**Hand-over note: visit to a drain rehabilitation contractor**

The contractor patches 500 mm concrete storm drains from inside. Before a patch goes in, the mouth of each side connection must be ground clean, and nobody can work in a pipe that size. They want a remote-controlled cutter robot that drives in on wheels, trailing its supply line. We expect to sell 20 a year.

**The work**
- Bore 500 mm, worn to 520 mm in places, wet and gritty.
- Connections of 100 to 200 mm, anywhere round the pipe.
- In a 500 mm bore the tool's tip must reach at least 40 mm into the connection.
- Grinding force is up to 100 N. The customer stocks diamond cutters with M14 threads.
- The operator steers by picture.

**Getting there**
- Entry is by a 600 mm manhole. With its working parts drawn in, the robot may be 1.25 m long at most.
- Mass is 55 kg at most. Allow 500 N wherever it is lifted.
- It travels at 8 m/min or faster, up to 80 m from the manhole.

**Supply and environment**
- The truck gives 96 V DC, 300 W, and air at 6 bar through a G1/2 coupling.
- Protection is IP68.

**Recovery**
- It must stand a pull of 3,900 N from either end.
- Losing power or air must not leave it wedged in the pipe.

**Cost**
- Works cost is to stay near €25,000 each, with little money for tooling.

**Our means**
We are a special-machine builder with the usual machining, plate work, welding and fitting. Suppliers nearby offer castings, forgings, plastic and rubber moulding, printing, gear cutting, extrusions, surface treatment and electronics assembly.

The designer's answer:

**Where the cutter has to go**

The tool must reach every point round the pipe equally, so its turning axis belongs on the pipe's axis. A low carriage with the axis 150 mm above the floor would stand 350 mm from the crown, and its feed would need some 200 mm more stroke on one side than on the other. I put the roll axis 208 mm above the wheels' lowest point. The tyres' rounded outer corners then touch a 250 mm radius, and the axis is central.

A 92 mm cutter enters a 100 mm connection with 4 mm to spare each side. In a 200 mm connection its centre must move 200 − 92 = 108 mm along the pipe, so a 150 mm slide leaves 42 mm for parking errors. The feed is 80 mm. The crown stands 217 mm from the axis when drawn in, 33 mm clear of the wall, and 297 mm when out, which is 47 mm into the connection.

A large body filling the pipe would need no frame, but a 300 mm tube with a 6 mm wall weighs twice as much as a 150 mm one, before its larger end caps. I choose the 150 mm sealed body, carried between two 6 mm stainless plates on four 140 mm wheels. The 138 mm bore is set by the roll motor beside the shaft: 47.25 + 21 = 68.25 mm from the axis, against 69 mm.

**Power for grinding**

At a grinding coefficient of about 0.4, pressing with 100 N gives 40 N of drag at 46 mm radius, or 1.8 N m. At 4,300 rpm that is over 800 W, and the truck gives 300 W of electricity. So the spindle gets a 900 W air vane motor: 2 N m loaded, 4 N m stalled. Electricity drives only the slower axes.

**Holding still in a wet round pipe**

On weight alone I estimate that the braked rear tyres hold 160 N in a wet pipe. That is too near the 100 N of grinding once the cutter snatches, so I brace against the roof. An upright cylinder would be simplest, but there are 175 mm between body and crown, and a 75 mm stroke cylinder needs almost 220 mm between pins even when drawn in. I lay it along the body instead, pulling a beam between two hinged links.

Six bar on a 50 mm piston with a 20 mm rod gives 990 N, less the return spring, at a 123 mm lever. I count on 100 N m. The rollers lie 109 mm ahead of the pivot, so they press up with 100 / 0.109 = 917 N together. The spring is to lower them if the air fails. A second row of bracket holes, 14 mm higher, takes the brace from 516 to 527 mm bores.

The rollers must run free when they brush the pipe and hold when pressed. A wave spring keeps each one 0.5 mm off a cone, and the brace's force sinks it on. At 500 mm bore the cone locks if its friction exceeds about 0.15, which needs testing in dirt. I estimate 350 N of holding force at worst, with the slide fully out and the feed pushing 300 N.

**One opening for two motions**

Slide and roll could have separate sleds on open rails, but grit would reach both. Instead a 50 mm hollow shaft slides and turns through one bronze bush, one rod seal and one wiper. Behind them a carriage runs on two 16 mm rods.

- **Slide:** a Tr16x4 screw pushing 500 N needs 500 × 4 / 2π / 0.3 = 1.06 N m. The 60 W motor gives 1.27 N m at 450 rpm, before gearbox losses.
- **Roll:** 100 N at 297 mm is 30 N m. The drive is rated at 50 N m, which leaves 20 N m for the head's imbalance and the seals. A 17-tooth pinion turns a 46-tooth gear. An in-line motor would add 128 mm, use up the length limit and block the shaft's bore.
- **Feed:** a Tr12x3 screw pushing 300 N needs 0.48 N m. A 20 W motor gives 0.64 N m at 300 rpm, before gearbox losses.

Hoses and leads that wind up would limit the roll. A slip ring and a turning air gland make it endless. The air crosses the slide through a fixed pipe inside a sliding tube. Two flat cables roll in a trough, and the head's lead runs through the shaft.

The shaft is bent by 300 N of feed at a 253 mm lever and by 100 N along the pipe at 297 mm, together 106 N m. Where the front bore is widest, 42 mm inside 50 mm, that is about 17 MPa.

**Driving**

A 100 W right-angle motor lies on the body's axis and turns a cross shaft. Chains of 16 to 24 teeth drive the rear wheels. Its 205 degrees a second become 137 at the wheels, or 10 m/min. Its 14 N m become 21 N m, a pull of 300 N, so grip is the limit and not torque. The front wheels run free, which saves two chains and costs traction.

**Making twenty a year**

Cost settles the processes. Frame plates and links are laser-cut from 304. Pins and most rods are turned from 303. The body's tubes are drawn 6061, bored for O-ring spigots, and its caps are turned and milled. The feed case could be a casting, but twenty a year will not carry the pattern and the machining would remain, so it is milled from a block, with the seats of spindle, guide rod and screw bored through the roof in one set-up. The head's guard has a shape that would need a costly mould, so it is printed in PA12, as are the chain guards and the trough. Only tyres and roller treads get moulds, since rubber has to be cured on its core.

Motors, cylinder, screws, guide rods, chains, slip ring, valves, converter and camera are bought.

**Putting it together and keeping it running**

The shaft is welded to its flange, then takes the front cap, screw plate, carriage, gear and slip ring. The head goes on next, then the tubes close over the wired drives. Frame, wheels and brace follow. The head comes off with four M8 nuts, its plug parting by itself. Each chain guard has a lid that comes off past the tyre.

**Check against the note**

- *Bore to 520 mm:* met, to 527 mm on the upper holes. At 520 mm the roll axis sits 12 mm low, and reach into a connection at the crown falls to 25 mm.
- *Connections 100 to 200 mm, all round:* met.
- *Reach 40 mm:* met, 47 mm in a 500 mm bore.
- *100 N grinding:* covered by slide, roll and feed. The spindle's 2 N m are little more than the estimated 1.8, so it is to be tested at the pressure that the hose leaves; the holding force is to be tested too. With the feed pushing hard, the slide's 500 N can shift the robot before it stalls, so its current limit must be set below the holding force that the tests show.
- *M14 cutters:* met.
- *Picture:* not yet met all round. A camera and lamp on the body's upper left show the way ahead, but the spindle hides the cut when it points that way, and the head can hide a connection in the floor. Before release those need a second camera, to be tested in the pipe. Its place has to be found, and a way for its picture: the tether has one video line, and its plug no spare pin.
- *Manhole:* met. Whatever fits a 500 mm pipe passes end-on through 600 mm.
- *Length:* met, about 1,120 mm with the front towing ring drawn forward.
- *Mass:* estimated at 45 kg, to be weighed.
- *Lifting, 500 N:* met. The 12 mm handle rod sees at most 130 MPa, against 303's yield of 190, the M8 eye's thread 14 MPa.
- *Speed:* met, 10 m/min.
- *80 m:* to be tested. The tether's drag has to stay below some 160 N of grip; otherwise a rope on the front ring must help.
- *96 V, 300 W:* not yet met. Slide, roll and feed at their limits take 7.4 A at 24 V, or 178 W. Travel's 6.5 A and the small loads would bring it to 15 A, or 360 W, so the controller must lock travel out while any of the other three runs. That will leave 8.5 A at most, or 204 W, before the losses in converter and tether.
- *6 bar, G1/2:* met at the truck. Spindle and brace count on 6 bar as well, but any hose loses some over 80 m. Before release its bore must be chosen, and both worked out again for the pressure that arrives; a wider hose drags more.
- *IP68:* to be tested, at a depth and for a time still to be agreed with the buyer; the body has a valve for its leak test.
- *3,900 N from either end:* not yet met from either end. DIN 580 rates the rear's M12 eye for 340 kg, or 3,340 N, so a larger one must be fitted, and the rear then tested. The two M5 screws at the front ring see 137 MPa. The front pull must be made with the slide run out on its stop, which needs power. With the power dead the slide's screw takes the pull, so before release screw, nut and bearings must be sized for 3,900 N in any position; that may cost length.
- *Not wedged:* not yet met. Without air the spring should lower the brace, but in a 516 mm bore the rollers stand only some 57 mm ahead of the pivot and over 200 mm above it, where friction can jam them. The spring must be sized for that and the release tested. With the power dead, a surface battery draws the cutter in through two tether cores of its own. That needs a working feed motor; there is no mechanical release. A torn tether cuts off the battery too, so before release the body needs a small battery of its own, which draws the cutter in when the tether is dead; its room has to be found.
- *Cost:* not costed; the parts and hours must be priced against €25,000 before release. Laser-cut plates, printed guards, bought drives and the lack of casting patterns serve it.

The changes needed before release are not yet in the model: it still lacks the second camera and the body's small battery, its slide screw, nut and bearings are not yet sized for 3,900 N, its brace's spring is not yet sized to free jammed rollers, its rear eye is still an M12, it shows no lock on travel, and its spindle and brace still count on 6 bar.

design.py (build123d, millimetres) builds the pieces and their assembly, and ends with product, the parts list, where each made piece names the folder of its shop programs. Its other words: bodies: what moves as one, the first standing still; joins: how the copies of a body hold; joints: a tree, each at 0 in the pose drawn; stops: copies that meet at the end of a range; loops: pins that close a linkage; couples: gears, screws, belts and cables; rolls: how it runs on the floor; cables: drawn only; order: each copy with the way it comes from, and how far; show: about six seconds of the product at work; along: threaded on before the wire is fixed; yearly: how many are made in a year; spec: the ratings, loads, sizes and flows of such a product; drives: what moves each axis; tools: tool points with their payload; unit: two parts of one bought reducer or screw. Part 1 of 5:

FILE: design.py
"""Tethered sewer cutter robot on its frame for a 500 mm pipe.

y runs along the pipe to the tail, from just ahead of the front axle; heights (H) count from the roll axis.
The head's sizes count from where the spindle crosses the roll axis: U across, V to the rear, W outward.
"""
import math
from functools import cache

from build123d import *


# ---- Frame and wheels
AXIS_Z = 208
WHEEL_D, WHEEL_W, WHEEL_X, RIM_D = 140, 42, 103, 116
AXLE_H = WHEEL_D / 2 - AXIS_Z
FRONT_AXLE_Y, REAR_AXLE_Y = 15, 460  # the front tyres stand behind the sweep of the spindle's hose
TREAD_GROOVES, TREAD_PITCH, TREAD_SHOULDER = 4, 6, 9
WHEEL_BEARINGS = (2, 21)  # from the hub's inner face
SIDE_X, PLATE, THICK_PLATE = 82, 6, 10
SIDE_OUT = SIDE_X + PLATE
EDGE_BREAK = 0.5  # where hands meet the side members and the hubs
FOOT_ROD, MID_ROD = (FRONT_AXLE_Y - 4, -181), (70, -91)  # y, H
SADDLE_Y, SADDLE_W, SADDLE_GAP = 100, 36, 1
SADDLE_BOLTS = [(SADDLE_Y + 8, -47), (SADDLE_Y + SADDLE_W - 8, -47)]
SADDLE_TOP_H, SADDLE_KEEL_H, SADDLE_SEAT_X = 86, -100, 22  # its two clamp screws
LIFT_EYE = (-11.5, 111)  # x, H: with the handle it slings the robot level
HANDLE_H, POST_Y, POST_BOLTS_H, POST_W, POST_KNEE_H = 172, 440, (-32, -8), 24, 52
HANDLE_Y = POST_Y + HANDLE_H - POST_KNEE_H  # the posts lean back at 45 degrees, so that the hand clears the cylinder
CAMERA, LAMP, CAMERA_D, LAMP_D, BRACKET_T = (-65, 113), (-65, 86), 20, 16, 12  # x, H
BRACKET_BOLTS = [(-11, 81), (-11, 91)]

# ---- Brace: y and H from its pivot
PIVOT = (260, -17)
LINK_X, ARM_X = 100, 116
TOP_ROD, CRANK, ARM_BOLT, LINK_SCREW = (-109, 208), (-10, 123), (-73, 139), (0, 41)
SHELF_H, SHELF_T, SHELF_BOLT_Y, SHELF_RISE = 175, 12, 7, 14
SHELF_BOLTS = [(TOP_ROD[0] + s * SHELF_BOLT_Y, SHELF_H + SHELF_T / 2) for s in (-1, 1)]
SHELF_HOLES = [(y, h + rise) for y, h in SHELF_BOLTS for rise in (0, SHELF_RISE)]  # the upper row is for eroded pipe
ROLLER_X, ROLLER_D, ROLLER_CENTRE, ROLLER_FOOT, ROLLER_TREAD = 146, 31, 13.5, (1.5, 3.5), 4  # heights from the bracket
ROLLER_BEARINGS, ROLLER_SPRING = (6, 11), (10.3, 12.7, 4)
CONE_D, CONE_H, CONE_ANGLE, CONE_GAP = 26, 5, 20, 0.5  # the roller's seat, and how far the roller sinks to lock on it
BEAM_D, BEAM_HALF = 25, 83
BRACE_RANGE, STROKE = [-14, 19], [-32, 43]  # it braces in bores up to 516, and to 527 on the upper row of holes
CYLINDER_H, FOOT_W, EYE_W = 122, 44, 20
FOOT_BOLTS = [(x, y) for x in (-16, 16) for y in (-21, 21)]

# ---- Body
BODY_D, BODY_BORE, JOINT_D, SPIGOT_L, JOINT_SCREW_Y, JOINT_RING_Y = 150, 138, 139, 26, 10, 20
MOUTH_D, MOUTH_L = 141, 14  # the tubes' wider mouth, in which the O-rings pass the screw holes untouched
CAP_ANGLES, HOUSING_ANGLES = range(0, 360, 60), [22.5 + 45 * k for k in range(8)]
FRONT_Y, DRIVE_Y, DRIVE_HALF, REAR_Y, REAR_FLANGE = 16, 500, 34, 750, 6
FRONT_NOSE, DRIVE_END, FLAT = 26, DRIVE_HALF + SPIGOT_L, 70
CABLE_WAYS, CABLE_WAY_D = [(x, h) for x in (-38, 38) for h in (-37, 37)], 22  # the leads pass with their plugs on
AIR_H, GALLERY_Y = -53, -42
G18, G14, G12 = (9.73, 0.907), (13.16, 1.337), (20.96, 1.814)  # ISO 228 pipe threads: diameter, pitch
SOCKET, GLAND, AIR_INLET, BRACE_PORT, VENT_PORT = (40, 0), (-40, 0), (0, -44), (24, -32), (-24, -32)
RELIEF_PORT, TEST_PORT = (37, 37), (-37, 37)
VALVE_BOLTS, CONVERTER_BOLTS, EARTH = [(-40, -30), (40, -30)], [(-23.6, 13.1), (23.6, -13.1)], (54, -12)
TRAY_H, TRAY_T, TRAY_L, TRAY_TAB, TRAY_LIP, TRAY_BOLTS = 27, 4, 136, 52, 26, [(-16, 17), (16, 17)]
BOARD_W, BOARD_L, BOARD_T, BOARD_Y, STANDOFF_L = 86, 126, 1.6, -73, 8
BOARD_HOLES = [(x, y) for x in (-38, 38) for y in (-42, -2, 58)]
PLUGS = {"roll": (-22, -54), "head": (22, -54), "switches": (-16, -21), "slide": (16, -21), "travel": (-16, 18), "valves": (16, 18),
         "power": (-16, 41), "camera": (-16, 55), "tether": (19, 54)}
MATED_H, CRIMP_H = 17.6, 11  # Molex Micro-Fit 3.0: header and plug, and where the wires end in it
BRIDGES = {name: (PLUGS[plug][0] + x, PLUGS[plug][1] + y) for name, plug, x, y in
           (("travel", "travel", 0, -18), ("roll", "roll", 0, 12), ("slide", "slide", 3, 12), ("feed", "head", 0, 12))}
THERMAL_PAD = (22, 14, 4.5)  # under each bridge, pressed onto the tray

# ---- Travel drive
CHAIN_X, CHAIN_PITCH, DRIVE_TEETH, WHEEL_TEETH, TOOTH_W = 96.5, 8, 16, 24, 2.8  # ISO 606 05B
SPROCKET_PCD, CAP_PCD, CAP_SEAT_D = 40, 52, 40
CROSS_SHOULDER, CROSS_HALF, CROSS_KEY_X = 52, 111, 103
TRAVEL_BOLTS = [(x, h) for x in (-44, 44) for h in (-14, 14)]
CHAIN_LINE = Vector(0, REAR_AXLE_Y - DRIVE_Y, AXLE_H)  # from the drive sprocket to the wheel
LID_BOLTS, GUARD_BOLTS = (40, 62), (80, 102)  # along that line
GUARD_T, GUARD_WALL, GUARD_ROOM, GUARD_DRAIN, LID_SEAT, LID_GAP = 27, 2.5, 6.5, 8, 24, 3

# ---- Slide and roll
SLIDE_RANGE = [0, 150]
CARRIAGE_Y, CARRIAGE_T, BOSS_L = 336, 16, 28
ROD_D, ROD_X, ROD_SEAT, BUSH_L = 16, 52, 10, 20
ROD_LEAD = 36  # how far the rods enter the drive housing: in view, ahead of spigot and bearing, so that they clock it
ROD_ROOM = 0.8  # behind their ends, so that the housing always closes on the tube
PLATE_Y, PLATE_T = CARRIAGE_Y - SLIDE_RANGE[1] - BOSS_L, 10  # the screw plate's rear face
STOP_Y, STOP_T = CARRIAGE_Y - SLIDE_RANGE[0] + CARRIAGE_T, 12
PILLARS = [(-48, 28), (48, 28), (-22, -56)]
PILLAR_L = PLATE_Y - PLATE_T - FRONT_Y - SPIGOT_L
GEAR_M, GEAR_TEETH, GEAR_L, GEAR_SCREW_Z = 1, 30, 14, 10.5
GEAR_CENTRES, MOTOR_PCD, MOTOR_ANGLE = GEAR_M * GEAR_TEETH, 26, 20
SLIDE_SCREW, SLIDE_LEAD, SLIDE_NUT_X = (0, -50), 4, 19
SLIDE_MOTOR = (GEAR_CENTRES * math.cos(math.radians(MOTOR_ANGLE)), SLIDE_SCREW[1] + GEAR_CENTRES * math.sin(math.radians(MOTOR_ANGLE)))
SLIDE_SWITCH, SWITCH_HOLES, SWITCH_T = (-47, -15), (9, 19), 10
ROLL_M, ROLL_TEETH, PINION_TEETH, ROLL_GEAR_W, ROLL_MOTOR_PCD = 1.5, 46, 17, 30, 35
ROLL_MOTOR_H = ROLL_M * (ROLL_TEETH + PINION_TEETH) / 2
SHAFT_D, SHAFT_BORE, JOURNAL_D, GEAR_SEAT_D = 50, 28, 45, 42
THRUST_T, THRUST_RECESS = 2.5, 3
ROLL_GEAR_Y = CARRIAGE_Y + CARRIAGE_T + THRUST_T + 0.2
SHAFT_END_Y, SLIP_RING_D, SLIP_RING_L = 396, 42, 36
FLANGE_D, FLANGE_T, FLANGE_PCD, FLANGE_BOLT_ANGLE, HEAD_SPIGOT, SHAFT_SOCKET = 86, 12, 70, 55, 3, 3
AIR_TUBE_D, AIR_TUBE_BORE, GLAND_SEAT_D, GLAND_SEAT_L, GLAND_TAIL_D, GLAND_L = 16, 13, 32, 10, 20, 48
PIPE_D, PIPE_COLLAR, PIPE_NUT_L, PIPE_L, STAB_L = 12, 5, 10, 187, 111
RETAINER_T, RETAINER_PCD = 4, 75
ANCHOR_X, ANCHOR_SIZE, ANCHOR_HOLES = 34, (14, 30, 10), (6, 13)  # the flat cables' strain reliefs: across, along, high
ANCHOR_H, LOOP_Y, ANCHOR_Y = (-27, -38.5), 258, (CARRIAGE_Y - 2, 272)  # their screws and the rolling loop: moving, fixed
ANCHOR_BACK, FLAT_CABLES, FLAT_CABLE_T = 6.5, (5, 3.5), 1.2  # from the screws to the block's back and to the two cables, which lie one inside the other
LEAD_PLUG, LEAD_PLUG_Y, LEAD_PLUG_H, PLUG_PLATE_T = (16, 25, 8.5), 386, -21.5, 3  # Molex Micro-Fit 3.0, 10 ways, mated: across, along, high
TROUGH_WALL, TROUGH_BOLTS = 2, [(54, -20), (54, -29)]

# ---- Head
SPINDLE_Y, LEAN = -188, 9
BOOT_SECTION = [(0, 44), (26, 43), (48, 37), (65, 24), (75, 4), (72, -11), (62, -32), (53, -55), (46, -78), (37, -92.5), (19, -95.5), (0, -96)]
BOOT_ROWS = [(-70, 58, 32, -58), (-62, 64, 38, -76), (-53, 68, 41.5, -88), (-42, 71, 43.5, -94), (-20, 74, 45, -96.5), (4, 75, 45.5, -97),
             (32, 76, 46, -98), (56, 77, 53, -98), (90, 77, 54, -98), (126, 76, 53, -97.5), (141, 74, 52, -95.5), (152, 70, 50, -91)]  # V, half width, top, bottom
BOOT_WALL, BOOT_SEAT, FOLD_R = 2.5, 6, 3
BOOT_FOLDS = [[(-46, 5), (-47, 6), (-52, 7), (-53, 8), (-50, 9), (-46, 10)], [(-57, 5), (-59, 6), (-62, 7), (-63, 8), (-61, 9), (-58, 10)],
              [(-67, 7), (-68, 8), (-67, 9), (-64, 10), (-56, 11)], [(-54, 1), (-54, 2), (-53, 3), (-50, 4)]]  # V, and the section's point that it passes
FACE_V = BOOT_ROWS[0][0]
FACE_BOLTS = [(u, w) for u in (-40, 40) for w in (-14, 7)]
FACE_SCREWS = [(-22, 18), (22, 18), (-12, -37), (12, -37)]
BAIL_D, BAIL_HALF, BAIL_DROP, BAIL_R, BAIL_SWING, BAIL_BOLTS = 8, 31, 44, 10, 14, [(0, -9), (0, 9)]
BAIL_BLOCK_T, BAIL_V = 14, FACE_V - PLATE - BAIL_D / 2 - 0.3
EXHAUST = (9, -60)

# ---- Feed
FEED_RANGE, FEED_LEAD = [-14, 66], 3
FLOOR_W, FLOOR_T, ROOF_T, LIFT_T, LIFT_HALF, NUT_STEP = -80, 10, 14, 24, 28, 15
LIFT_W = FLOOR_W - FEED_RANGE[0]
ROOF_W = LIFT_W + LIFT_T + FEED_RANGE[1]
CASE_TOP, CASE_BOTTOM = ROOF_W + ROOF_T, FLOOR_W - FLOOR_T
CASE_LEFT, CASE_RIGHT, CASE_WALL, FRONT_V, BACK_V, CASE_R = -33, 30, 4, -50, 144, (22, 18)
WINDOW_V, WINDOW_R, COVER_END, COVER_T, GASKET_T, GASKET_SET = (-36.5, 119), 8.5, 128, 3, 1, 0.8
FLANGE_Y = SPINDLE_Y + BACK_V
SHAFT_Y = FLANGE_Y + FLANGE_T - SHAFT_SOCKET
FEED_ROD, FEED_ROD_SEAT, FEED_SCREW, RISER_V = (0, 63), 7, (0, 98), 128
FEED_SHIM = (12, 18, 1)  # DIN 988, under the outer ring of the screw's lower bearing
SLEEVE_D, SLEEVE_L = 25, 110  # the carriage's guide, as long at full feed as at none
TOWER_D, TOWER_PILOT_D, TOWER_PILOT_L = 32, 33, 5.5
TOWER_ROOM = LIFT_W + SLEEVE_L + FEED_RANGE[1] + 1 - CASE_TOP
FEED_MOTOR_BOLTS, MOTOR_FLANGE_T = [(u, FEED_SCREW[1] + v) for u in (-21, 21) for v in (-9, 9)], 6
CLAMP_BOLTS_V, CLAMP_SEAT_U, CLAMP_SLIT = (29, 44), 20, 2
CROSS_SLIT_V = sum(CLAMP_BOLTS_V) / 2
MAGNET_V, MAGNET_Z, FEED_SWITCH_HOLES, FEED_SWITCH_T = 105, 19, (18, 26), 6
ROOF_MID, FLOOR_MID = ROOF_W + ROOF_T / 2, FLOOR_W - FLOOR_T / 2
COVER_BOLTS = ([(v, ROOF_MID) for v in (-24, 24, 49, 74, 98)] + [(v, FLOOR_MID) for v in (-24, 12, 46, 80, 112)]
               + [((FRONT_V + WINDOW_V[0]) / 2, w) for w in (-62, -36, -10, 14)] + [((WINDOW_V[1] + COVER_END) / 2, w) for w in (-60, -18, 18)])
FRONT_BOLTS, FRONT_SEAT = [(u, w) for u in (-20, 20) for w in (-22, 3)], 9
BOOT_BOLTS, BOOT_BOLT_V = (-42, -74), 134.5
HEAD_PLUG, HEAD_DOWEL, JUNCTION_V, JUNCTION_T = (-16.5, 0), (0, -FLANGE_PCD / 2), 128, 12
JUNCTION_BOLTS, JUNCTION_SOCKETS = [(JUNCTION_V + v, -16) for v in (-4, 6)], (2, -9, -20)
PLUG_T, PLUG_L, PLUG_SHANK, PLUG_RING_Z, PLUG_FLAT, DOWEL_PROUD, STUD_PROUD = 3, 12.5, 8, -4.5, 1, 20, 21
PLUG_BOLTS, SEAL_DEPTH = [(-15, -11), (-15, 11)], HEAD_SPIGOT + PLUG_T  # the screws lie off the plug's centre, so that it fits one way only
QUILL_SEAL_D, QUILL_SEAL_L, QUILL_WIPER_L, QUILL_BOSS, QUILL_FLANGE_T = 54, 6, 4, (58, 5.5), 2.5
QUILL_BOLTS = [(u, v) for u in (-17, 17) for v in (-30, 30)]

# ---- Spindle: W as drawn
QUILL_D, QUILL_SEAT_D, QUILL_TOP, NOSE_T = 46, 45, 144, 3
NECK_D, COLLAR_W, COLLAR_D = 17, 178, 28
CUTTER_D, CUTTER_W, CUTTER_SKIRT, CUTTER_H, CUTTER_RECESS = 92, 183, 24, 48, 21
AIR_MOTOR_D, AIR_MOTOR_W, AIR_MOTOR_TOP, PORT_W = 38, -54, 84, 75
SPINDLE_BEARINGS, SPINDLE_SPACER, SHAFT_W, HEX_AF, HEX_L = (97, 114, 123), 8, 87, 7, 10
BEARING_TOP = SPINDLE_BEARINGS[-1] + 9

# ---- Fits
PRESS, RUN, FLOAT, BACKLASH = 0.06, 0.06, 0.2, 0.1  # FLOAT: end play of a shaft between its bearings
BUSH_PLAY = RUN + PRESS / 2  # a bush closes by half its press
FRONT_BUSH_PLAY = 0.15  # this one closes by most of its press, and the roll shaft slopes in it at full slide
SEAT, PIN_SEAT = 0.01, 0.03  # a fixed bearing's seat (N7) and a dowel's hole lie that much under size, a floating bearing's (H7) over

RIGHT, LEFT, BACK, FRONT, UP, DOWN = (1, 0, 0), (-1, 0, 0), (0, 1, 0), (0, -1, 0), (0, 0, 1), (0, 0, -1)
SIDES = (-1, 1)
BASE = (Align.CENTER, Align.CENTER, Align.MIN)
COARSE = {3: 0.5, 4: 0.7, 5: 0.8, 6: 1, 8: 1.25, 10: 1.5, 12: 1.75, 14: 2}
CLEAR = {3: 3.4, 4: 4.5, 5: 5.5, 6: 6.6, 8: 9, 10: 10.5}
HOLE_TABLE = []  # every hole of the pieces built so far, as on a drawing


# ======== Sketch and hole helpers

def at(point, z=UP, x=None):
    return Plane(origin=point, x_dir=x, z_dir=z).location


def polar(r, angle, centre=(0, 0)):
    return centre[0] + r * math.cos(math.radians(angle)), centre[1] + r * math.sin(math.radians(angle))


def bolt_circle(pcd, count, start=0, centre=(0, 0)):
    return [polar(pcd / 2, start + 360 * k / count, centre) for k in range(count)]


def on_y(y, points):
    return [(x, y, z) for x, z in points]


def on_z(z, points):
    return [(x, y, z) for x, y in points]


def outline(*corners):
    """A face from its corners. A third number rounds the corner, or chamfers it if negative."""
    points, ends = [Vector(*c[:2]) for c in corners], []
    for k, corner in enumerate(corners):
        size = corner[2] if len(corner) > 2 else 0
        p = points[k]
        a, b = (points[k - 1] - p).normalized(), (points[(k + 1) % len(points)] - p).normalized()
        half = math.radians(a.get_angle(b)) / 2
        back = size / math.tan(half) if size > 0 else -size
        ends.append((p + a * back, p + (a + b).normalized() * (size / math.sin(half) - size) if size > 0 else None, p + b * back))
    edges = []
    for (start, middle, end), following in zip(ends, ends[1:] + ends[:1]):
        if (end - start).length > 1e-6:
            edges.append(Edge.make_three_point_arc(start, middle, end) if middle else Edge.make_line(start, end))
        if (following[0] - end).length > 1e-6:
            edges.append(Edge.make_line(end, following[0]))
    face = Face(Wire(edges))
    return face if face.normal_at().Z > 0 else -face


def symmetric(*corners):
    """An outline from the corners of its right half."""
    return outline(*corners, *[(-c[0], *c[1:]) for c in corners[::-1] if c[0]])


def turned(*corners, axis=Axis.Z):
    """Half the section of a round piece, from (diameter, position) corners. A third number is a chamfer, or a radius if negative."""
    face = outline(*[(c[0] / 2, c[1], -c[2] if len(c) > 2 else 0) for c in corners])
    return face if axis == Axis.Y else Plane.XZ * face


def ring_section(bore, outside, length, edge=0.4):
    return turned((bore, 0, edge), (outside, 0, edge), (outside, length, edge), (bore, length, edge))


def key_outline(length, width):
    return symmetric((length / 2, -width / 2, width / 2), (length / 2, width / 2, width / 2))


def gear_outline(module, teeth):
    """Involute teeth of 20 degrees, the first on +x."""
    pitch, involute = module * teeth / 2, lambda a: math.tan(a) - a
    base, root, tip = pitch * math.cos(math.radians(20)), pitch - 1.25 * module, pitch + module
    half = lambda r: math.degrees(math.pi / 2 / teeth - BACKLASH / 2 / pitch + involute(math.radians(20)) - involute(math.acos(min(base / r, 1))))
    radii, edges = [root + (tip - root) * k / 5 for k in range(6)], []
    for a in (360 * k / teeth for k in range(teeth)):
        edges += [Edge.make_spline([Vector(polar(r, a - half(r))) for r in radii]),
                  Edge.make_three_point_arc(polar(tip, a - half(tip)), polar(tip, a), polar(tip, a + half(tip))),
                  Edge.make_spline([Vector(polar(r, a + half(r))) for r in radii[::-1]]),
                  Edge.make_three_point_arc(polar(root, a + half(root)), polar(root, a + 180 / teeth), polar(root, a + 360 / teeth - half(root)))]
    return Face(Wire(edges))


def tap_drill(d, pitch):
    return round(d - pitch + 0.01, 1) if d - pitch < 10 else round(d - pitch - 0.01, 1) if d < 14.5 else round((d - pitch) * 2) / 2


def before_reaming(d):
    return round(d - 0.2, 1) if d <= 13 else math.ceil((d - 0.6) * 2 - 1e-6) / 2


def hole(kind, points, along, d, depth, through=False, pitch=None, pilot=None, sink=0, counterbore=None):
    """Cuts holes that start at the points. kind: drill, flat (flat-bottomed), tap, ream or bore; pilot: how deep the drill before it goes."""
    core, bottom = d, depth
    if kind == "tap":
        pitch = pitch or COARSE[d]
        core, bottom = tap_drill(d, pitch), pilot or depth + (0 if through else round(3 * pitch, 1))
    elif kind == "ream" and not through or pilot:
        core, bottom = before_reaming(d), pilot or depth + 0.6
    if kind in ("ream", "bore"):
        sink = sink or d + (0.6 if d < 10 else 1)
    mouth = [(sink, 0), (d, (d - sink) / 2)] if sink else [(d, 0)]
    if counterbore:
        mouth = [(counterbore[0], 0), (counterbore[0], -counterbore[1]), (d, -counterbore[1])]
    point = 0 if through or kind in ("flat", "bore") else core / 2 / math.tan(math.radians(59))
    below = [(core, -depth), (core, -bottom)] if bottom > depth else []
    cutter = Solid.revolve(turned((0, 0), *mouth, (d, -depth), *below, (0, -bottom - point)), 360, Axis.Z)
    with Locations(*[at(p, -Vector(along)) for p in points]):
        add(cutter, mode=Mode.SUBTRACT)
    HOLE_TABLE.extend(dict(kind=kind, at=tuple(p), along=tuple(along), d=d, depth=depth, through=through, pitch=pitch, core=core, bottom=bottom,
                           sink=sink, counterbore=counterbore) for p in points)


def radial(r, y, angle):
    x, z = polar(r, angle)
    return x, y, z


def spigot(shoulder, way):
    """Corners of a body spigot with its step and its O-ring groove, from the shoulder to the tip."""
    step, d, y = MOUTH_D - 0.1, JOINT_D - 0.1, lambda far: shoulder + way * far
    return [(BODY_D, y(0), 0.4), (step, y(0)), (step, y(MOUTH_L), 0.5), (d, y(MOUTH_L)), (d, y(JOINT_RING_Y - 2)), (134.2, y(JOINT_RING_Y - 2)),
            (134.2, y(JOINT_RING_Y + 2)), (d, y(JOINT_RING_Y + 2)), (d, y(SPIGOT_L), 1)]


def spigot_threads(y, angles):
    for angle in angles:
        hole("tap", [radial(MOUTH_D / 2, y, angle)], radial(-1, 0, angle), 6, 13.5)


def key_socket(z, way, across, depth):
    """A broached hexagon socket in the end of a pin along z."""
    hole("drill", [(0, 0, z)], (0, 0, way), across + 0.2, depth + 2)
    face = outline(*[polar((across + 0.1) / math.sqrt(3), 60 * k) for k in range(6)])
    extrude(Plane.XY.offset(z) * face, depth, dir=(0, 0, way), mode=Mode.SUBTRACT)


def pitch_radius(teeth):
    return CHAIN_PITCH / 2 / math.sin(math.pi / teeth)


def switch_holes(face, angle):
    """Where the screws of a limit switch lie, behind its sensing face."""
    return [polar(far, angle, face) for far in SWITCH_HOLES]


# ======== Frame

CAP_BOLTS = bolt_circle(CAP_PCD, 4, 45)
LID_SCREWS, GUARD_SCREWS = ([(DRIVE_Y + p.Y, p.Z) for p in (CHAIN_LINE.normalized() * far for far in bolts)] for bolts in (LID_BOLTS, GUARD_BOLTS))


def make_side_member():
    with BuildPart() as part:
        with BuildSketch():
            add(outline((FRONT_AXLE_Y - 20, -192, 12), (FRONT_AXLE_Y + 12, -192, 12), (FRONT_AXLE_Y + 14, -142, 24), (172, -44, 60), (420, -44, 24), (440, -158, 16),
                        (478, -158, 16), (504, -58, 60), (538, -30, 24), (538, 36, 24), (468, 36, 24), (452, 6, 16), (156, 6, 60), (FRONT_AXLE_Y - 20, -117, 20)))
            with Locations((DRIVE_Y, 0)):
                Circle(18.1, mode=Mode.SUBTRACT)
            with Locations((202, -19), (318, -19), (386, -19)):  # lightening slots
                SlotOverall(54, 18, mode=Mode.SUBTRACT)
            with Locations((451, -80)):
                SlotOverall(58, 20, rotation=90, mode=Mode.SUBTRACT)
        extrude(amount=PLATE)
        chamfer(part.faces().filter_by(Axis.Z).edges(), EDGE_BREAK)
        with BuildSketch():
            with Locations((FRONT_AXLE_Y, AXLE_H), FOOT_ROD, *SADDLE_BOLTS):
                Circle(CLEAR[8] / 2)
            with Locations(MID_ROD, *[(DRIVE_Y + y, h) for y, h in CAP_BOLTS]):
                Circle(CLEAR[6] / 2)
            with Locations((REAR_AXLE_Y, AXLE_H)):  # tensions the chain
                SlotCenterToCenter(4, CLEAR[8], rotation=90)
        extrude(amount=PLATE, mode=Mode.SUBTRACT)
        hole("ream", on_z(PLATE, [PIVOT]), DOWN, 10.1, PLATE, through=True)
        hole("tap", on_z(PLATE, [(POST_Y, h) for h in POST_BOLTS_H]), DOWN, 6, PLATE, through=True)
        hole("tap", on_z(PLATE, LID_SCREWS + GUARD_SCREWS), DOWN, 4, PLATE, through=True)
    return part.part


def saddle_half(s):
    top = LIFT_EYE[1] if s < 0 else 97
    with BuildPart() as part:
        with BuildSketch(Plane.XZ):
            add(outline(*[(s * c[0], *c[1:]) for c in [(SADDLE_GAP, -113), (47, -113, 3), (47, -76, 10), (SIDE_X, -58, 4), (SIDE_X, 30, 30),
                                                       (64, 62, 60), (SADDLE_SEAT_X, 86, 7), (SADDLE_SEAT_X, top, 0.5 if s < 0 else 2), (SADDLE_GAP, top)]]))
            Circle(BODY_D / 2, mode=Mode.SUBTRACT)
        extrude(amount=SADDLE_W, dir=BACK)
        hole("tap", [(s * SIDE_X, y - SADDLE_Y, h) for y, h in SADDLE_BOLTS], (-s, 0, 0), 8, 14.5, pilot=17.5)
        if s < 0:
            hole("tap", on_y(SADDLE_W / 2, [(-SADDLE_GAP, SADDLE_TOP_H)]), LEFT, 8, 19.5, pilot=36)
            hole("tap", on_y(SADDLE_W / 2, [(-SADDLE_GAP, SADDLE_KEEL_H)]), LEFT, 8, 19.5)
            hole("tap", on_y(0, BRACKET_BOLTS), BACK, 5, 9.5, pilot=11)
            hole("tap", on_y(SADDLE_W / 2, [LIFT_EYE]), DOWN, 8, 15, pilot=17)  # DIN 580 lifting eye
        else:
            for h in (SADDLE_TOP_H, SADDLE_KEEL_H):
                hole("drill", [(47, SADDLE_W / 2, h)], LEFT, CLEAR[8], 47, through=True, counterbore=(15, 47 - SADDLE_SEAT_X))
    return part.part


def make_left_saddle():
    return saddle_half(-1)


def make_right_saddle():
    return saddle_half(1)


def cross_rod(d, half, m):
    with BuildPart() as part:
        revolve(turned((0, -half), (d, -half, 0.5), (d, half, 0.5), (0, half)), Axis.Z)
        for s in SIDES:
            hole("tap", [(0, 0, s * half)], (0, 0, -s), m, 17)
    return part.part


def make_foot_rod():
    return cross_rod(14, SIDE_X, 8)


def make_middle_rod():
    return cross_rod(12, SIDE_X, 6)


def make_handle_rod():
    return cross_rod(12, SIDE_OUT, 6)


def make_top_rod():
    return cross_rod(12, LINK_X, 6)


AXLE_ROD_HALF = SIDE_OUT + 11


def make_axle_rod():
    with BuildPart() as part:
        revolve(turned((0, -AXLE_ROD_HALF), (8, -AXLE_ROD_HALF, 0.9), (8, AXLE_ROD_HALF, 0.9), (0, AXLE_ROD_HALF)), Axis.Z)
    return part.part


PIN_KEY, SMALL_PIN_KEY = (5, 4), (4, 3)  # across flats, depth
STUB_SHOULDER = WHEEL_X + WHEEL_BEARINGS[0] - SIDE_OUT
STUB_NUT, STUB_L = WHEEL_X + WHEEL_BEARINGS[1] + 8 - SIDE_OUT, 61


def make_stub_axle():
    with BuildPart() as part:
        revolve(turned((0, 0), (22, 0, 0.5), (22, 7, 1), (16, 7), (16, STUB_SHOULDER, 0.3), (12, STUB_SHOULDER), (12, STUB_NUT - 2.5, 0.3),
                       (8, STUB_NUT - 2.5), (8, STUB_NUT + 0.5), (10, STUB_NUT + 0.5), (10, STUB_L, 1.1), (0, STUB_L)), Axis.Z)
        hole("tap", [(0, 0, 0)], UP, 8, 13, pilot=15.5)
        key_socket(STUB_L, -1, *PIN_KEY)
    return part.part


def make_bearing_spacer():
    with BuildPart() as part:
        revolve(ring_section(12.2, 16, WHEEL_BEARINGS[1] - WHEEL_BEARINGS[0] - 8, 0.3), Axis.Z)
    return part.part


def make_wheel_hub():
    inner, outer, seat = WHEEL_BEARINGS[0] + 8, WHEEL_BEARINGS[1], 28 - SEAT
    with BuildPart() as part:
        revolve(turned((seat, 0, 0.5), (RIM_D, 0), (RIM_D, WHEEL_W), (106, WHEEL_W, 1), (100, outer + 8), (seat, outer + 8, 0.5),
                       (seat, outer), (24, outer), (24, inner), (seat, inner)), Axis.Z)
        hole("flat", on_z(outer + 8, bolt_circle(74, 8, 22.5)), DOWN, 20, outer + 6, sink=20 + 2 * EDGE_BREAK)  # blind, so that no finger reaches the chain
        hole("tap", on_z(0, bolt_circle(SPROCKET_PCD, 4)), UP, 4, 10)
    return part.part


def make_tyre():
    with BuildPart() as part:
        revolve(turned((RIM_D, 0), (WHEEL_D, 0, -TREAD_SHOULDER), (WHEEL_D, WHEEL_W, -TREAD_SHOULDER), (RIM_D, WHEEL_W)), Axis.Z)
        for k in range(TREAD_GROOVES):
            z = WHEEL_W / 2 + TREAD_PITCH * (k - (TREAD_GROOVES - 1) / 2)
            revolve(turned((WHEEL_D + 1, z - 1.4), (WHEEL_D + 1, z + 1.4), (WHEEL_D - 2, z + 0.3), (WHEEL_D - 2, z - 0.3)), Axis.Z, mode=Mode.SUBTRACT)
    return part.part


def guard_outline(out):
    """The chain's line grown by out; y runs from the drive sprocket to the wheel."""
    small, large, centres = pitch_radius(DRIVE_TEETH), pitch_radius(WHEEL_TEETH), CHAIN_LINE.length
    half = lambda y: small + out + (large - small) * y / centres
    return symmetric((half(-small - out), -small - out, small + out - 1), (half(centres + large + out), centres + large + out, large + out - 1))


GUARD_AXLE, GUARD_RELIEF = (0, CHAIN_LINE.length), (80, 64, 4)  # the relief lies over the bearing cap's screws, where the side member closes it


def make_chain_guard():
    """The guard's back, with a rim that shuts the chain in behind the wheel and drains at its foot. It is open outward, so that the chain goes on closed."""
    with BuildPart() as part:
        extrude(guard_outline(GUARD_ROOM + GUARD_WALL), WHEEL_X - SIDE_OUT - 1)
        extrude(guard_outline(GUARD_ROOM), GUARD_T, mode=Mode.SUBTRACT)
        with Locations(GUARD_AXLE):
            Cylinder(WHEEL_D / 2 + LID_GAP - 0.5, GUARD_T, align=BASE, mode=Mode.INTERSECT)
            Box(GUARD_DRAIN, WHEEL_D, GUARD_T, align=(Align.CENTER, Align.MIN, Align.MIN), mode=Mode.SUBTRACT)
        extrude(guard_outline(GUARD_ROOM + GUARD_WALL), GUARD_WALL)
        Box(*GUARD_RELIEF, align=BASE, mode=Mode.SUBTRACT)
        with Locations(GUARD_AXLE):
            Cylinder(14, GUARD_WALL, align=BASE, mode=Mode.SUBTRACT)
        hole("drill", [(0, y, 0) for y in LID_BOLTS + GUARD_BOLTS], UP, CLEAR[4], GUARD_WALL, through=True)
    return part.part


def make_guard_lid():
    """Covers the drive sprocket and both runs, and comes straight off past the tyre with chain and wheel in place."""
    with BuildPart() as part:
        extrude(Plane.XY.offset(GUARD_WALL) * guard_outline(GUARD_ROOM + GUARD_WALL), GUARD_T - GUARD_WALL)
        extrude(guard_outline(GUARD_ROOM), GUARD_T - GUARD_WALL, mode=Mode.SUBTRACT)
        Box(*GUARD_RELIEF, align=BASE, mode=Mode.SUBTRACT)
        with Locations(GUARD_AXLE):
            Cylinder(WHEEL_D / 2 + LID_GAP, GUARD_T, align=BASE, mode=Mode.SUBTRACT)
        with Locations(*[(0, y, GUARD_WALL) for y in LID_BOLTS]):
            Cylinder(6, GUARD_T - GUARD_WALL, align=BASE)
        hole("drill", [(0, y, GUARD_T) for y in LID_BOLTS], DOWN, CLEAR[4], GUARD_T, through=True, counterbore=(8, GUARD_T - LID_SEAT))
    return part.part


def make_handle_post():
    half, grip = POST_W / 2, (HANDLE_Y - POST_Y, HANDLE_H)
    foot, mitre = POST_BOLTS_H[0] - half, half * math.tan(math.radians(22.5))
    with BuildPart() as part:
        with BuildSketch():
            add(outline((-half, foot, 6), (half, foot, 6), (half, POST_KNEE_H - mitre, 20), *[(*polar(half * math.sqrt(2), a, grip), half - 1) for a in (0, 90)],
                        (-half, POST_KNEE_H + mitre, 20 + POST_W)))
        extrude(amount=THICK_PLATE)
        hole("drill", on_z(THICK_PLATE, [*[(0, h) for h in POST_BOLTS_H], grip]), DOWN, CLEAR[6], THICK_PLATE, through=True)
    return part.part


CAMERA_FLANK = CAMERA[0] - 15


def make_camera_bracket():
    with BuildPart() as part:
        with BuildSketch(Plane.XZ):
            add(outline((-3, 76, 4), (-3, 97, 4), (-52, 97, 7), (-52, 127, 13), (CAMERA_FLANK, 127, 13), (CAMERA_FLANK, 73, 10), (-50, 73, 10), (-40, 76, 10)))
        extrude(amount=BRACKET_T, dir=BACK)
        hole("drill", on_y(0, BRACKET_BOLTS), BACK, CLEAR[5], BRACKET_T, through=True)
        for (x, h), d in ((CAMERA, CAMERA_D), (LAMP, LAMP_D)):
            hole("ream", [(x, 0, h)], BACK, d + 0.1, BRACKET_T, through=True)
            hole("tap", [(CAMERA_FLANK, BRACKET_T / 2, h)], RIGHT, 4, x - CAMERA_FLANK - d / 2 + 1, through=True)
    return part.part


# ======== Brace

def make_brace_link():
    with BuildPart() as part:
        with BuildSketch():
            add(outline((-11, -18, 16), (19, -18, 16), (4, 133, 16), (-102, 217, 9), (-128, 217, 9), (-128, 172, 12), (-98, 146, 40)))
            add(outline((-10, 42, 5), (-22, 116, 6), (-68, 124, 4)), mode=Mode.SUBTRACT)
            with Locations(TOP_ROD, ARM_BOLT, *SHELF_HOLES):
                Circle(CLEAR[6] / 2, mode=Mode.SUBTRACT)
            with Locations(CRANK):
                Circle(CLEAR[8] / 2, mode=Mode.SUBTRACT)
        extrude(amount=PLATE)
        hole("ream", [(0, 0, PLATE)], DOWN, 18, PLATE, through=True)
        hole("tap", on_z(PLATE, [LINK_SCREW]), DOWN, 8, PLATE, through=True)  # a spare fixing, kept clean by its screw
    return part.part


def make_roller_arm():
    with BuildPart() as part:
        with BuildSketch():
            add(outline((-128, 217, 9), (-128, 170, 12), (-76, 119, 12), (-54, 135, 12), (-98, 217, 9)))
            with Locations(TOP_ROD, ARM_BOLT, *SHELF_HOLES):
                Circle(CLEAR[6] / 2, mode=Mode.SUBTRACT)
        extrude(amount=PLATE)
    return part.part


def make_arm_packer():
    with BuildPart() as part:
        with BuildSketch():
            add(outline((-128, 217, 9), (-128, 166, 10), (-76, 166, 6), (-99, 217, 9)))
        extrude(amount=THICK_PLATE)
        hole("drill", on_z(THICK_PLATE, [TOP_ROD, *SHELF_HOLES]), DOWN, CLEAR[6], THICK_PLATE, through=True)
    return part.part


def make_arm_spacer():
    with BuildPart() as part:
        revolve(ring_section(CLEAR[6], 22, THICK_PLATE), Axis.Z)
    return part.part


def make_crank_beam():
    with BuildPart() as part:
        revolve(turned((0, -LINK_X), (14, -LINK_X, 0.5), (14, -BEAM_HALF), (BEAM_D - RUN, -BEAM_HALF, 1.5),
                       (BEAM_D - RUN, BEAM_HALF, 1.5), (14, BEAM_HALF), (14, LINK_X, 0.5), (0, LINK_X)), Axis.Z)
        for s in SIDES:
            hole("tap", [(0, 0, s * LINK_X)], (0, 0, -s), 8, 17)
    return part.part


PIVOT_FLANGE, PIVOT_BUSH_L = 1.5, 8
PIVOT_SHOULDER = LINK_X - PIVOT_FLANGE - SIDE_OUT - 0.2
PIVOT_NUT = PIVOT_SHOULDER + PIVOT_BUSH_L + 0.5
PIVOT_IN, PIVOT_OUT = -12.5, 35


def make_pivot_pin():
    with BuildPart() as part:
        revolve(turned((0, PIVOT_IN), (10, PIVOT_IN, 1.1), (10, 0), (26, 0, 0.5), (26, PIVOT_SHOULDER, 1), (13.78, PIVOT_SHOULDER),
                       (13.78, PIVOT_NUT, 0.3), (10, PIVOT_NUT), (10, PIVOT_OUT, 1.1), (0, PIVOT_OUT)), Axis.Z)
        key_socket(PIVOT_OUT, -1, *PIN_KEY)
    return part.part


def make_pivot_bush():
    with BuildPart() as part:
        revolve(turned((14, 0, 0.3), (24, 0), (24, PIVOT_FLANGE), (18.1, PIVOT_FLANGE), (18.1, PIVOT_BUSH_L, 0.3), (14, PIVOT_BUSH_L)), Axis.Z)
    return part.part


SHELF_PIN = ROLLER_X - ARM_X - PLATE


def make_roller_bracket():
    with BuildPart() as part:
        with BuildSketch():
            add(outline((0, -13), (SHELF_PIN + 14, -13, 12), (SHELF_PIN + 14, 13, 12), (0, 13)))
        extrude(amount=SHELF_T)
        hole("ream", [(SHELF_PIN, 0, SHELF_T)], DOWN, 8.1, SHELF_T, through=True)
        hole("tap", [(0, s * SHELF_BOLT_Y, SHELF_T / 2) for s in SIDES], RIGHT, 6, 14.5)
    return part.part


ROLLER_SHOULDER, ROLLER_HEAD, ROLLER_TIP = ROLLER_BEARINGS[0] - ROLLER_SPRING[2], ROLLER_BEARINGS[-1] + 5, -25
ROLLER_ROOM = ROLLER_HEAD + 2.5


def cone(z, gap=0):
    """The corner at z of the seat's cone, or of the same cone lifted by gap."""
    return CONE_D - 2 * (z - gap) * math.tan(math.radians(CONE_ANGLE)), z


def make_roller_pin():
    """Its shoulder clamps the seat to the bracket; the bearings slide on its journal, under the head."""
    with BuildPart() as part:
        revolve(turned((0, ROLLER_TIP), (8, ROLLER_TIP, 0.9), (8, ROLLER_SHOULDER), (9.97, ROLLER_SHOULDER), (9.97, ROLLER_HEAD), (12.5, ROLLER_HEAD),
                       (12.5, ROLLER_ROOM - 2 * CONE_GAP, 0.4), (0, ROLLER_ROOM - 2 * CONE_GAP)), Axis.Z)
        key_socket(ROLLER_TIP, 1, *SMALL_PIN_KEY)
    return part.part


def make_roller_seat():
    """A cone brake: the roller runs free where it only brushes the pipe, and the brace's force sinks it onto this seat, which anchors the robot."""
    pocket = ROLLER_SPRING[1] + 0.5
    with BuildPart() as part:
        revolve(turned((8.1, 0), (cone(0.5)[0], 0), cone(0.5), cone(CONE_H), (pocket, CONE_H, 0.3), (pocket, ROLLER_SHOULDER), (8.1, ROLLER_SHOULDER)), Axis.Z)
    return part.part


def core_skin():
    """Corners of the face between the roller's core and its tread, from the foot to the crown."""
    d = ROLLER_D - 2 * ROLLER_TREAD
    return [(ROLLER_D - ROLLER_TREAD, ROLLER_FOOT[1]), (d, ROLLER_CENTRE - ROLLER_TREAD), (d, ROLLER_CENTRE + d / 2, -d / 2), (0, ROLLER_CENTRE + d / 2)]


def make_roller_core():
    seat = 19 - SEAT
    with BuildPart() as part:  # for two 6800 bearings
        revolve(turned(cone(ROLLER_FOOT[0], CONE_GAP), (ROLLER_D, ROLLER_FOOT[0]), (ROLLER_D, ROLLER_FOOT[1]), *core_skin(), (0, ROLLER_ROOM), (16, ROLLER_ROOM),
                       (16, ROLLER_HEAD), (seat, ROLLER_HEAD), (seat, ROLLER_BEARINGS[0], 0.3), cone(ROLLER_BEARINGS[0], CONE_GAP)), Axis.Z)
    return part.part


def make_roller():
    crown = ROLLER_CENTRE + ROLLER_D / 2
    with BuildPart() as part:
        revolve(turned(*core_skin()[::-1], (ROLLER_D, ROLLER_FOOT[1]), (ROLLER_D, crown, -ROLLER_D / 2), (0, crown)), Axis.Z)
    return part.part


FOOT_T, FOOT_PIN_Z = 8, CYLINDER_H - FLAT


def make_cylinder_foot():
    with BuildPart() as part:
        with BuildSketch(Plane.YZ):
            add(symmetric((28, 0), (28, FOOT_T), (14, FOOT_T, 1.5), (14, FOOT_PIN_Z + 14)))
        extrude(amount=FOOT_W / 2, both=True)
        with Locations((0, 0, FOOT_PIN_Z - 18)):
            Box(EYE_W + 0.4, 40, 40, align=BASE, mode=Mode.SUBTRACT)
        hole("ream", [(FOOT_W / 2, 0, FOOT_PIN_Z)], LEFT, 12, FOOT_W, through=True)
        hole("drill", on_z(0, FOOT_BOLTS), UP, CLEAR[6], FOOT_T, through=True)
    return part.part


FOOT_PIN_HEAD, FOOT_PIN_SEAT, FOOT_PIN_L = -5, FOOT_W + FLOAT, FOOT_W + 16


def make_foot_pin():
    with BuildPart() as part:
        revolve(turned((0, FOOT_PIN_HEAD), (18, FOOT_PIN_HEAD, 0.8), (18, 0), (12 - RUN, 0), (12 - RUN, FOOT_PIN_SEAT, 0.2), (10, FOOT_PIN_SEAT),
                       (10, FOOT_PIN_L, 1.1), (0, FOOT_PIN_L)), Axis.Z)
        key_socket(FOOT_PIN_HEAD, 1, *PIN_KEY)
    return part.part


# ======== Body: two sealed tubes either side of the drive housing

def body_tube(length, front_angles, rear_angles):
    mouth = lambda y: [(MOUTH_D, y(0), 0.6), (MOUTH_D, y(MOUTH_L + 0.5)), (JOINT_D, y(MOUTH_L + 3.5)), (JOINT_D, y(SPIGOT_L + 1)), (BODY_BORE, y(SPIGOT_L + 2))]
    with BuildPart() as part:
        revolve(turned((BODY_D, 0, 0.4), (BODY_D, length, 0.4), *mouth(lambda far: length - far), *mouth(lambda far: far)[::-1], axis=Axis.Y), Axis.Y)
        for y, angles in ((JOINT_SCREW_Y, front_angles), (length - JOINT_SCREW_Y, rear_angles)):
            for angle in angles:
                hole("drill", [radial(BODY_D / 2, y, angle)], radial(-1, 0, angle), CLEAR[6], 7, through=True, sink=14.2)
    return part.part


def make_front_tube():
    return body_tube(DRIVE_Y - DRIVE_HALF - FRONT_Y, CAP_ANGLES, HOUSING_ANGLES)


def make_rear_tube():
    return body_tube(REAR_Y - DRIVE_Y - DRIVE_HALF, HOUSING_ANGLES, CAP_ANGLES)


SLIDE_RODS = [(-ROD_X, 0), (ROD_X, 0)]
FRONT_BUSH_L, RETAINER_BOLTS = 36, bolt_circle(RETAINER_PCD, 4, 45)


def make_front_cap():
    seals, bush = 14 - FRONT_NOSE, SPIGOT_L - FRONT_BUSH_L
    with BuildPart() as part:
        revolve(turned((62, -FRONT_NOSE, 0.6), (92, -FRONT_NOSE), (BODY_D, -8, -6), *spigot(0, 1), (58, SPIGOT_L, 0.6),
                       (58, bush), (52, bush), (52, seals), (62, seals), axis=Axis.Y), Axis.Y)
        hole("bore", on_y(SPIGOT_L, SLIDE_RODS), FRONT, ROD_D + 0.02, ROD_SEAT)
        hole("tap", on_y(SPIGOT_L, PILLARS), FRONT, 6, 12)
        hole("tap", on_y(-FRONT_NOSE, RETAINER_BOLTS), BACK, 4, 9.5)
        spigot_threads(JOINT_SCREW_Y, CAP_ANGLES)
    return part.part


def make_seal_retainer():
    """Keeps the rod seal and the wiper in the front cap."""
    with BuildPart() as part:
        with BuildSketch():
            Circle(45)
            Circle(SHAFT_D / 2 + 2, mode=Mode.SUBTRACT)
        extrude(amount=RETAINER_T)
        hole("drill", on_z(RETAINER_T, RETAINER_BOLTS), DOWN, CLEAR[4], RETAINER_T, through=True, sink=9)
    return part.part


def make_front_bush():
    with BuildPart() as part:
        revolve(ring_section(SHAFT_D + FRONT_BUSH_PLAY, 58.08, FRONT_BUSH_L, 0.6), Axis.Z)
    return part.part


def make_drive_housing():
    with BuildPart() as part:
        revolve(turned((0, -DRIVE_END), *spigot(-DRIVE_HALF, -1)[::-1], *spigot(DRIVE_HALF, 1), (76, DRIVE_END, 0.6), (76, -28), (0, -28), axis=Axis.Y), Axis.Y)
        with Locations(at((FLAT, 0, 0), RIGHT), at((-FLAT, 0, 0), LEFT), at((0, 0, FLAT))):
            Box(120, 120, 10, align=BASE, mode=Mode.SUBTRACT)
        for s in SIDES:
            hole("bore", [(s * FLAT, 0, 0)], (-s, 0, 0), CAP_SEAT_D, 38, through=True)
            hole("tap", [(s * FLAT, y, h) for y, h in CAP_BOLTS], (-s, 0, 0), 6, 14)
            spigot_threads(s * (DRIVE_HALF + JOINT_SCREW_Y), HOUSING_ANGLES)
        hole("tap", on_z(FLAT, FOOT_BOLTS), DOWN, 6, 14)
        hole("bore", on_y(-DRIVE_END, SLIDE_RODS), BACK, ROD_D + 0.02, ROD_LEAD + ROD_ROOM, sink=ROD_D + 3)
        hole("bore", on_y(-DRIVE_END, [SLIDE_SCREW]), BACK, 22 + SEAT, 7 + 2 * FLOAT)
        hole("flat", on_y(-DRIVE_END, [SLIDE_SCREW]), BACK, 18, 9)
        hole("drill", on_y(DRIVE_END, CABLE_WAYS), FRONT, CABLE_WAY_D, 2 * DRIVE_END, through=True)
        hole("tap", on_y(DRIVE_END, TRAVEL_BOLTS), FRONT, 5, 12)
        # The spindle's air: in by the stab pipe, up the plugged gallery, out into the feed pipe
        for s, h, depth in ((1, AIR_H, DRIVE_END - GALLERY_Y + 2), (-1, 0, DRIVE_END + GALLERY_Y + 5)):
            hole("tap", [(0, s * DRIVE_END, h)], (0, -s, 0), 20, PIPE_NUT_L + 2, pitch=1, pilot=PIPE_NUT_L + 4)
            hole("drill", [(0, s * DRIVE_END, h)], (0, -s, 0), 11, depth)
        hole("tap", [(0, GALLERY_Y, -MOUTH_D / 2)], UP, 12, 14.5, pilot=MOUTH_D / 2 - 2)
    return part.part

def make_rear_cap():
    thick = SPIGOT_L + REAR_FLANGE
    with BuildPart() as part:
        revolve(turned((0, -SPIGOT_L), *spigot(0, -1)[::-1], (BODY_D, REAR_FLANGE, 3), (0, REAR_FLANGE), axis=Axis.Y), Axis.Y)
        hole("tap", [(0, REAR_FLANGE, 0)], FRONT, 12, 23.5, pilot=26)  # DIN 580 towing eye
        for points, (d, pitch), depth in (([SOCKET], (20, 1.5), 15), ([GLAND], (12, 1.5), 11), ([AIR_INLET], G12, 15), ([RELIEF_PORT], G14, 11.5),
                                          ([BRACE_PORT, VENT_PORT, TEST_PORT], G18, 9)):
            hole("tap", on_y(REAR_FLANGE, points), FRONT, d, depth, pitch=pitch, pilot=thick, through=True)
        hole("tap", on_y(-SPIGOT_L, VALVE_BOLTS), BACK, 5, 10)
        hole("tap", on_y(-SPIGOT_L, CONVERTER_BOLTS), BACK, 3, 8)
        hole("tap", on_y(-SPIGOT_L, [EARTH]), BACK, 4, 8.5)
        hole("tap", on_y(-SPIGOT_L, [(x, TRAY_H + z) for x, z in TRAY_BOLTS]), BACK, 4, 9.5)
        spigot_threads(-JOINT_SCREW_Y, CAP_ANGLES)
    return part.part


CAP_IN, CAP_FLANGE, CAP_RING_Z = CROSS_SHOULDER - FLAT, SIDE_X - FLAT, -5
CAP_OUT = CAP_FLANGE + 5


def make_bearing_cap():
    d = CAP_SEAT_D - 0.05
    with BuildPart() as part:
        revolve(turned((32 - SEAT, CAP_IN, 0.5), (d, CAP_IN, 0.8), (d, CAP_RING_Z - 1.4), (36.8, CAP_RING_Z - 1.4), (36.8, CAP_RING_Z + 1.4), (d, CAP_RING_Z + 1.4),
                       (d, 0), (64, 0, 0.5), (64, CAP_FLANGE, 0.5), (35.9, CAP_FLANGE), (35.9, CAP_OUT, 0.8), (26, CAP_OUT, 0.6),
                       (26, CAP_OUT - 14), (23, CAP_OUT - 14), (23, CAP_IN + 9), (32 - SEAT, CAP_IN + 9)), Axis.Z)
        hole("drill", on_z(CAP_FLANGE, CAP_BOLTS), DOWN, CLEAR[6], CAP_FLANGE, through=True)
    return part.part


def keyway(r, z, length, width, depth):
    """A DIN 6885 keyway on the +x side of a shaft along z."""
    extrude(at((r - depth, 0, z), RIGHT, UP) * key_outline(length, width), depth + 1, dir=RIGHT, mode=Mode.SUBTRACT)


CROSS_KEYWAYS = [(1 - CROSS_KEY_X, 15, 14, 5, 3), (0, 18, 40, 6, 3.5), (CROSS_KEY_X - 1, 15, 14, 5, 3)]  # middle, the shaft's diameter, length, width, depth


def make_cross_shaft():
    shoulder = CROSS_SHOULDER - FLOAT / 2
    with BuildPart() as part:
        revolve(turned((0, -CROSS_HALF), (15, -CROSS_HALF, 1), (15, -shoulder), (17.97, -shoulder, 0.3),
                       (17.97, shoulder, 0.3), (15, shoulder), (15, CROSS_HALF, 1), (0, CROSS_HALF)), Axis.Z)
        for z, d, *size in CROSS_KEYWAYS:
            keyway(d / 2, z, *size)
    return part.part


TRAY_CORNERS, STANDOFF_HOLE = [(TRAY_TAB / 2, -10, 1.5), (BOARD_W / 2 + 1, -10, 3), (BOARD_W / 2 + 1, -TRAY_L, 4)], 4.2


def make_tray():
    """Carries the board, and leads its bridges' heat into the rear cap."""
    with BuildPart() as part:
        with BuildSketch():
            add(symmetric((TRAY_TAB / 2, -2 * TRAY_T), *TRAY_CORNERS))
            with Locations(*[(x, BOARD_Y + y) for x, y in BOARD_HOLES]):
                Circle(STANDOFF_HOLE / 2, mode=Mode.SUBTRACT)
        extrude(amount=TRAY_T)
        with BuildSketch(Plane.YZ):
            add(outline((-2 * TRAY_T, 0), (0, 0, 2 * TRAY_T), (0, TRAY_LIP), (-TRAY_T, TRAY_LIP), (-TRAY_T, TRAY_T, TRAY_T), (-2 * TRAY_T, TRAY_T)))
        extrude(amount=TRAY_TAB / 2, both=True)
        with BuildSketch(Plane.XZ):
            with Locations(*TRAY_BOLTS):
                Circle(CLEAR[4] / 2)
        extrude(amount=TRAY_T, mode=Mode.SUBTRACT)
    return part.part


def make_control_board():
    with BuildPart() as part:
        with BuildSketch():
            Rectangle(BOARD_W, BOARD_L)
            with Locations(*BOARD_HOLES):
                Circle(1.6, mode=Mode.SUBTRACT)
        extrude(amount=BOARD_T)
    return part.part


# ======== Slide and roll

def make_pillar():
    with BuildPart() as part:
        revolve(turned((0, -10), (6, -10, 0.7), (6, -2), (4.6, -2), (4.6, 0), (12, 0, 0.5), (12, PILLAR_L, 0.5), (0, PILLAR_L)), Axis.Z)
        hole("tap", [(0, 0, PILLAR_L)], DOWN, 6, 12)
        hole("drill", [(6, 0, PILLAR_L / 2)], LEFT, 4, 12, through=True)  # for a tommy bar
    return part.part


SLIDE_MOTOR_BOLTS = bolt_circle(MOTOR_PCD, 4, MOTOR_ANGLE + 45, SLIDE_MOTOR)
PLATE_CABLE = (64, -16)  # a notch for the slide motor's lead


def make_screw_plate():
    with BuildPart() as part:
        with BuildSketch(Plane.XZ):
            Circle(BODY_BORE / 2 - 1.5)
            add(symmetric((27, -27, 27), (27, 14, 7), (41, 24, 7), (41, 38, 3), (80, 38), (80, 80)), mode=Mode.SUBTRACT)
            with Locations(PLATE_CABLE):
                Circle(6.5, mode=Mode.SUBTRACT)
        extrude(amount=PLATE_T)
        hole("ream", on_y(0, SLIDE_RODS), FRONT, ROD_D + 0.1, PLATE_T, through=True)
        hole("drill", on_y(0, PILLARS), FRONT, CLEAR[6], PLATE_T, through=True)
        hole("tap", on_y(0, TROUGH_BOLTS), FRONT, 3, PLATE_T, through=True)
        hole("drill", on_y(0, [SLIDE_SCREW]), FRONT, 18, PLATE_T, through=True)
        hole("bore", on_y(0, [SLIDE_SCREW]), FRONT, 22 - SEAT, 7)
        hole("ream", on_y(0, [SLIDE_MOTOR]), FRONT, 16, PLATE_T, through=True)
        hole("drill", on_y(0, SLIDE_MOTOR_BOLTS), FRONT, CLEAR[3], PLATE_T, through=True, sink=6.8)
        hole("tap", on_y(0, switch_holes(SLIDE_SWITCH, -90)), FRONT, 3, PLATE_T, through=True)
    return part.part


def make_rod_stop():
    with BuildPart() as part:
        with BuildSketch(Plane.XZ):
            add(outline((-ROD_X - 13, 15, 6), (-ROD_X + 13, 15, 6), (-ROD_X + 13, -41, 4), (-ROD_X, -41, 4), (-ROD_X - 13, -10, 12)))
        extrude(amount=STOP_T, dir=BACK)
        hole("ream", [(-ROD_X, 0, 0)], BACK, ROD_D + 0.1, STOP_T, through=True)
        hole("tap", on_y(0, switch_holes(SLIDE_SWITCH, -90)), BACK, 3, 8, through=True, pilot=STOP_T)
        hole("tap", [(-ROD_X, STOP_T / 2, 15)], DOWN, 6, 8, through=True)
    return part.part


def make_stop_sleeve():
    """Carries the rod stop's load into the drive housing."""
    with BuildPart() as part:
        revolve(ring_section(17, 20, DRIVE_Y - DRIVE_END - STOP_Y - STOP_T - 2 * FLOAT, 0.3), Axis.Z)
    return part.part


BRIDGE_BOLTS = [(s * 24, ROLL_MOTOR_H) for s in SIDES]
ROLL_MOTOR_BOLTS = bolt_circle(ROLL_MOTOR_PCD, 4, 45, (0, ROLL_MOTOR_H))
SLIDE_NUT_BOLTS = [(s * SLIDE_NUT_X, SLIDE_SCREW[1]) for s in SIDES]
CARRIAGE_CABLE = (37, 34)  # where the roll motor's lead passes


def make_slide_carriage():
    with BuildPart() as part:
        with BuildSketch(Plane.XZ):
            add(symmetric((19, 66, 10), (33, 55, 8), (33, 22, 9), (66, 14, 14), (66, -14, 14), (ANCHOR_X, -14, 8.5), (ANCHOR_X, -31, 1), (25.5, -33, 8.5), (25.5, -60, 8), (11, -67, 12)))
        extrude(amount=CARRIAGE_T, dir=BACK)
        with BuildSketch(Plane.XZ):  # the bosses' flat undersides pass 1 from the end switches
            for s in SIDES:
                add(outline((s * 38.5, -14, 3.5), (s * 66, -14, 14), (s * 66, 13, 13), (s * 38.5, 13, 13)))
        extrude(amount=BOSS_L)
        hole("ream", on_y(-BOSS_L, SLIDE_RODS), BACK, 20, BOSS_L + CARRIAGE_T, through=True)
        hole("bore", [(0, 0, 0)], BACK, 58, THRUST_RECESS)
        hole("bore", [(0, THRUST_RECESS, 0)], BACK, 51, CARRIAGE_T - THRUST_RECESS, through=True)
        hole("bore", on_y(0, [(0, ROLL_MOTOR_H), SLIDE_SCREW]), BACK, 26, CARRIAGE_T, through=True)
        hole("tap", [(ANCHOR_X, ANCHOR_Y[0] - CARRIAGE_Y + y, ANCHOR_H[0]) for y in ANCHOR_HOLES], LEFT, 3, 9)
        hole("drill", on_y(CARRIAGE_T, ROLL_MOTOR_BOLTS), FRONT, CLEAR[4], CARRIAGE_T, through=True, counterbore=(8, 4.5))
        hole("tap", on_y(CARRIAGE_T, SLIDE_NUT_BOLTS), FRONT, 5, CARRIAGE_T, through=True)
        hole("tap", on_y(CARRIAGE_T, BRIDGE_BOLTS), FRONT, 6, CARRIAGE_T, through=True)
    return part.part


TROUGH_FOOT, TROUGH_BOSS = 5, 6
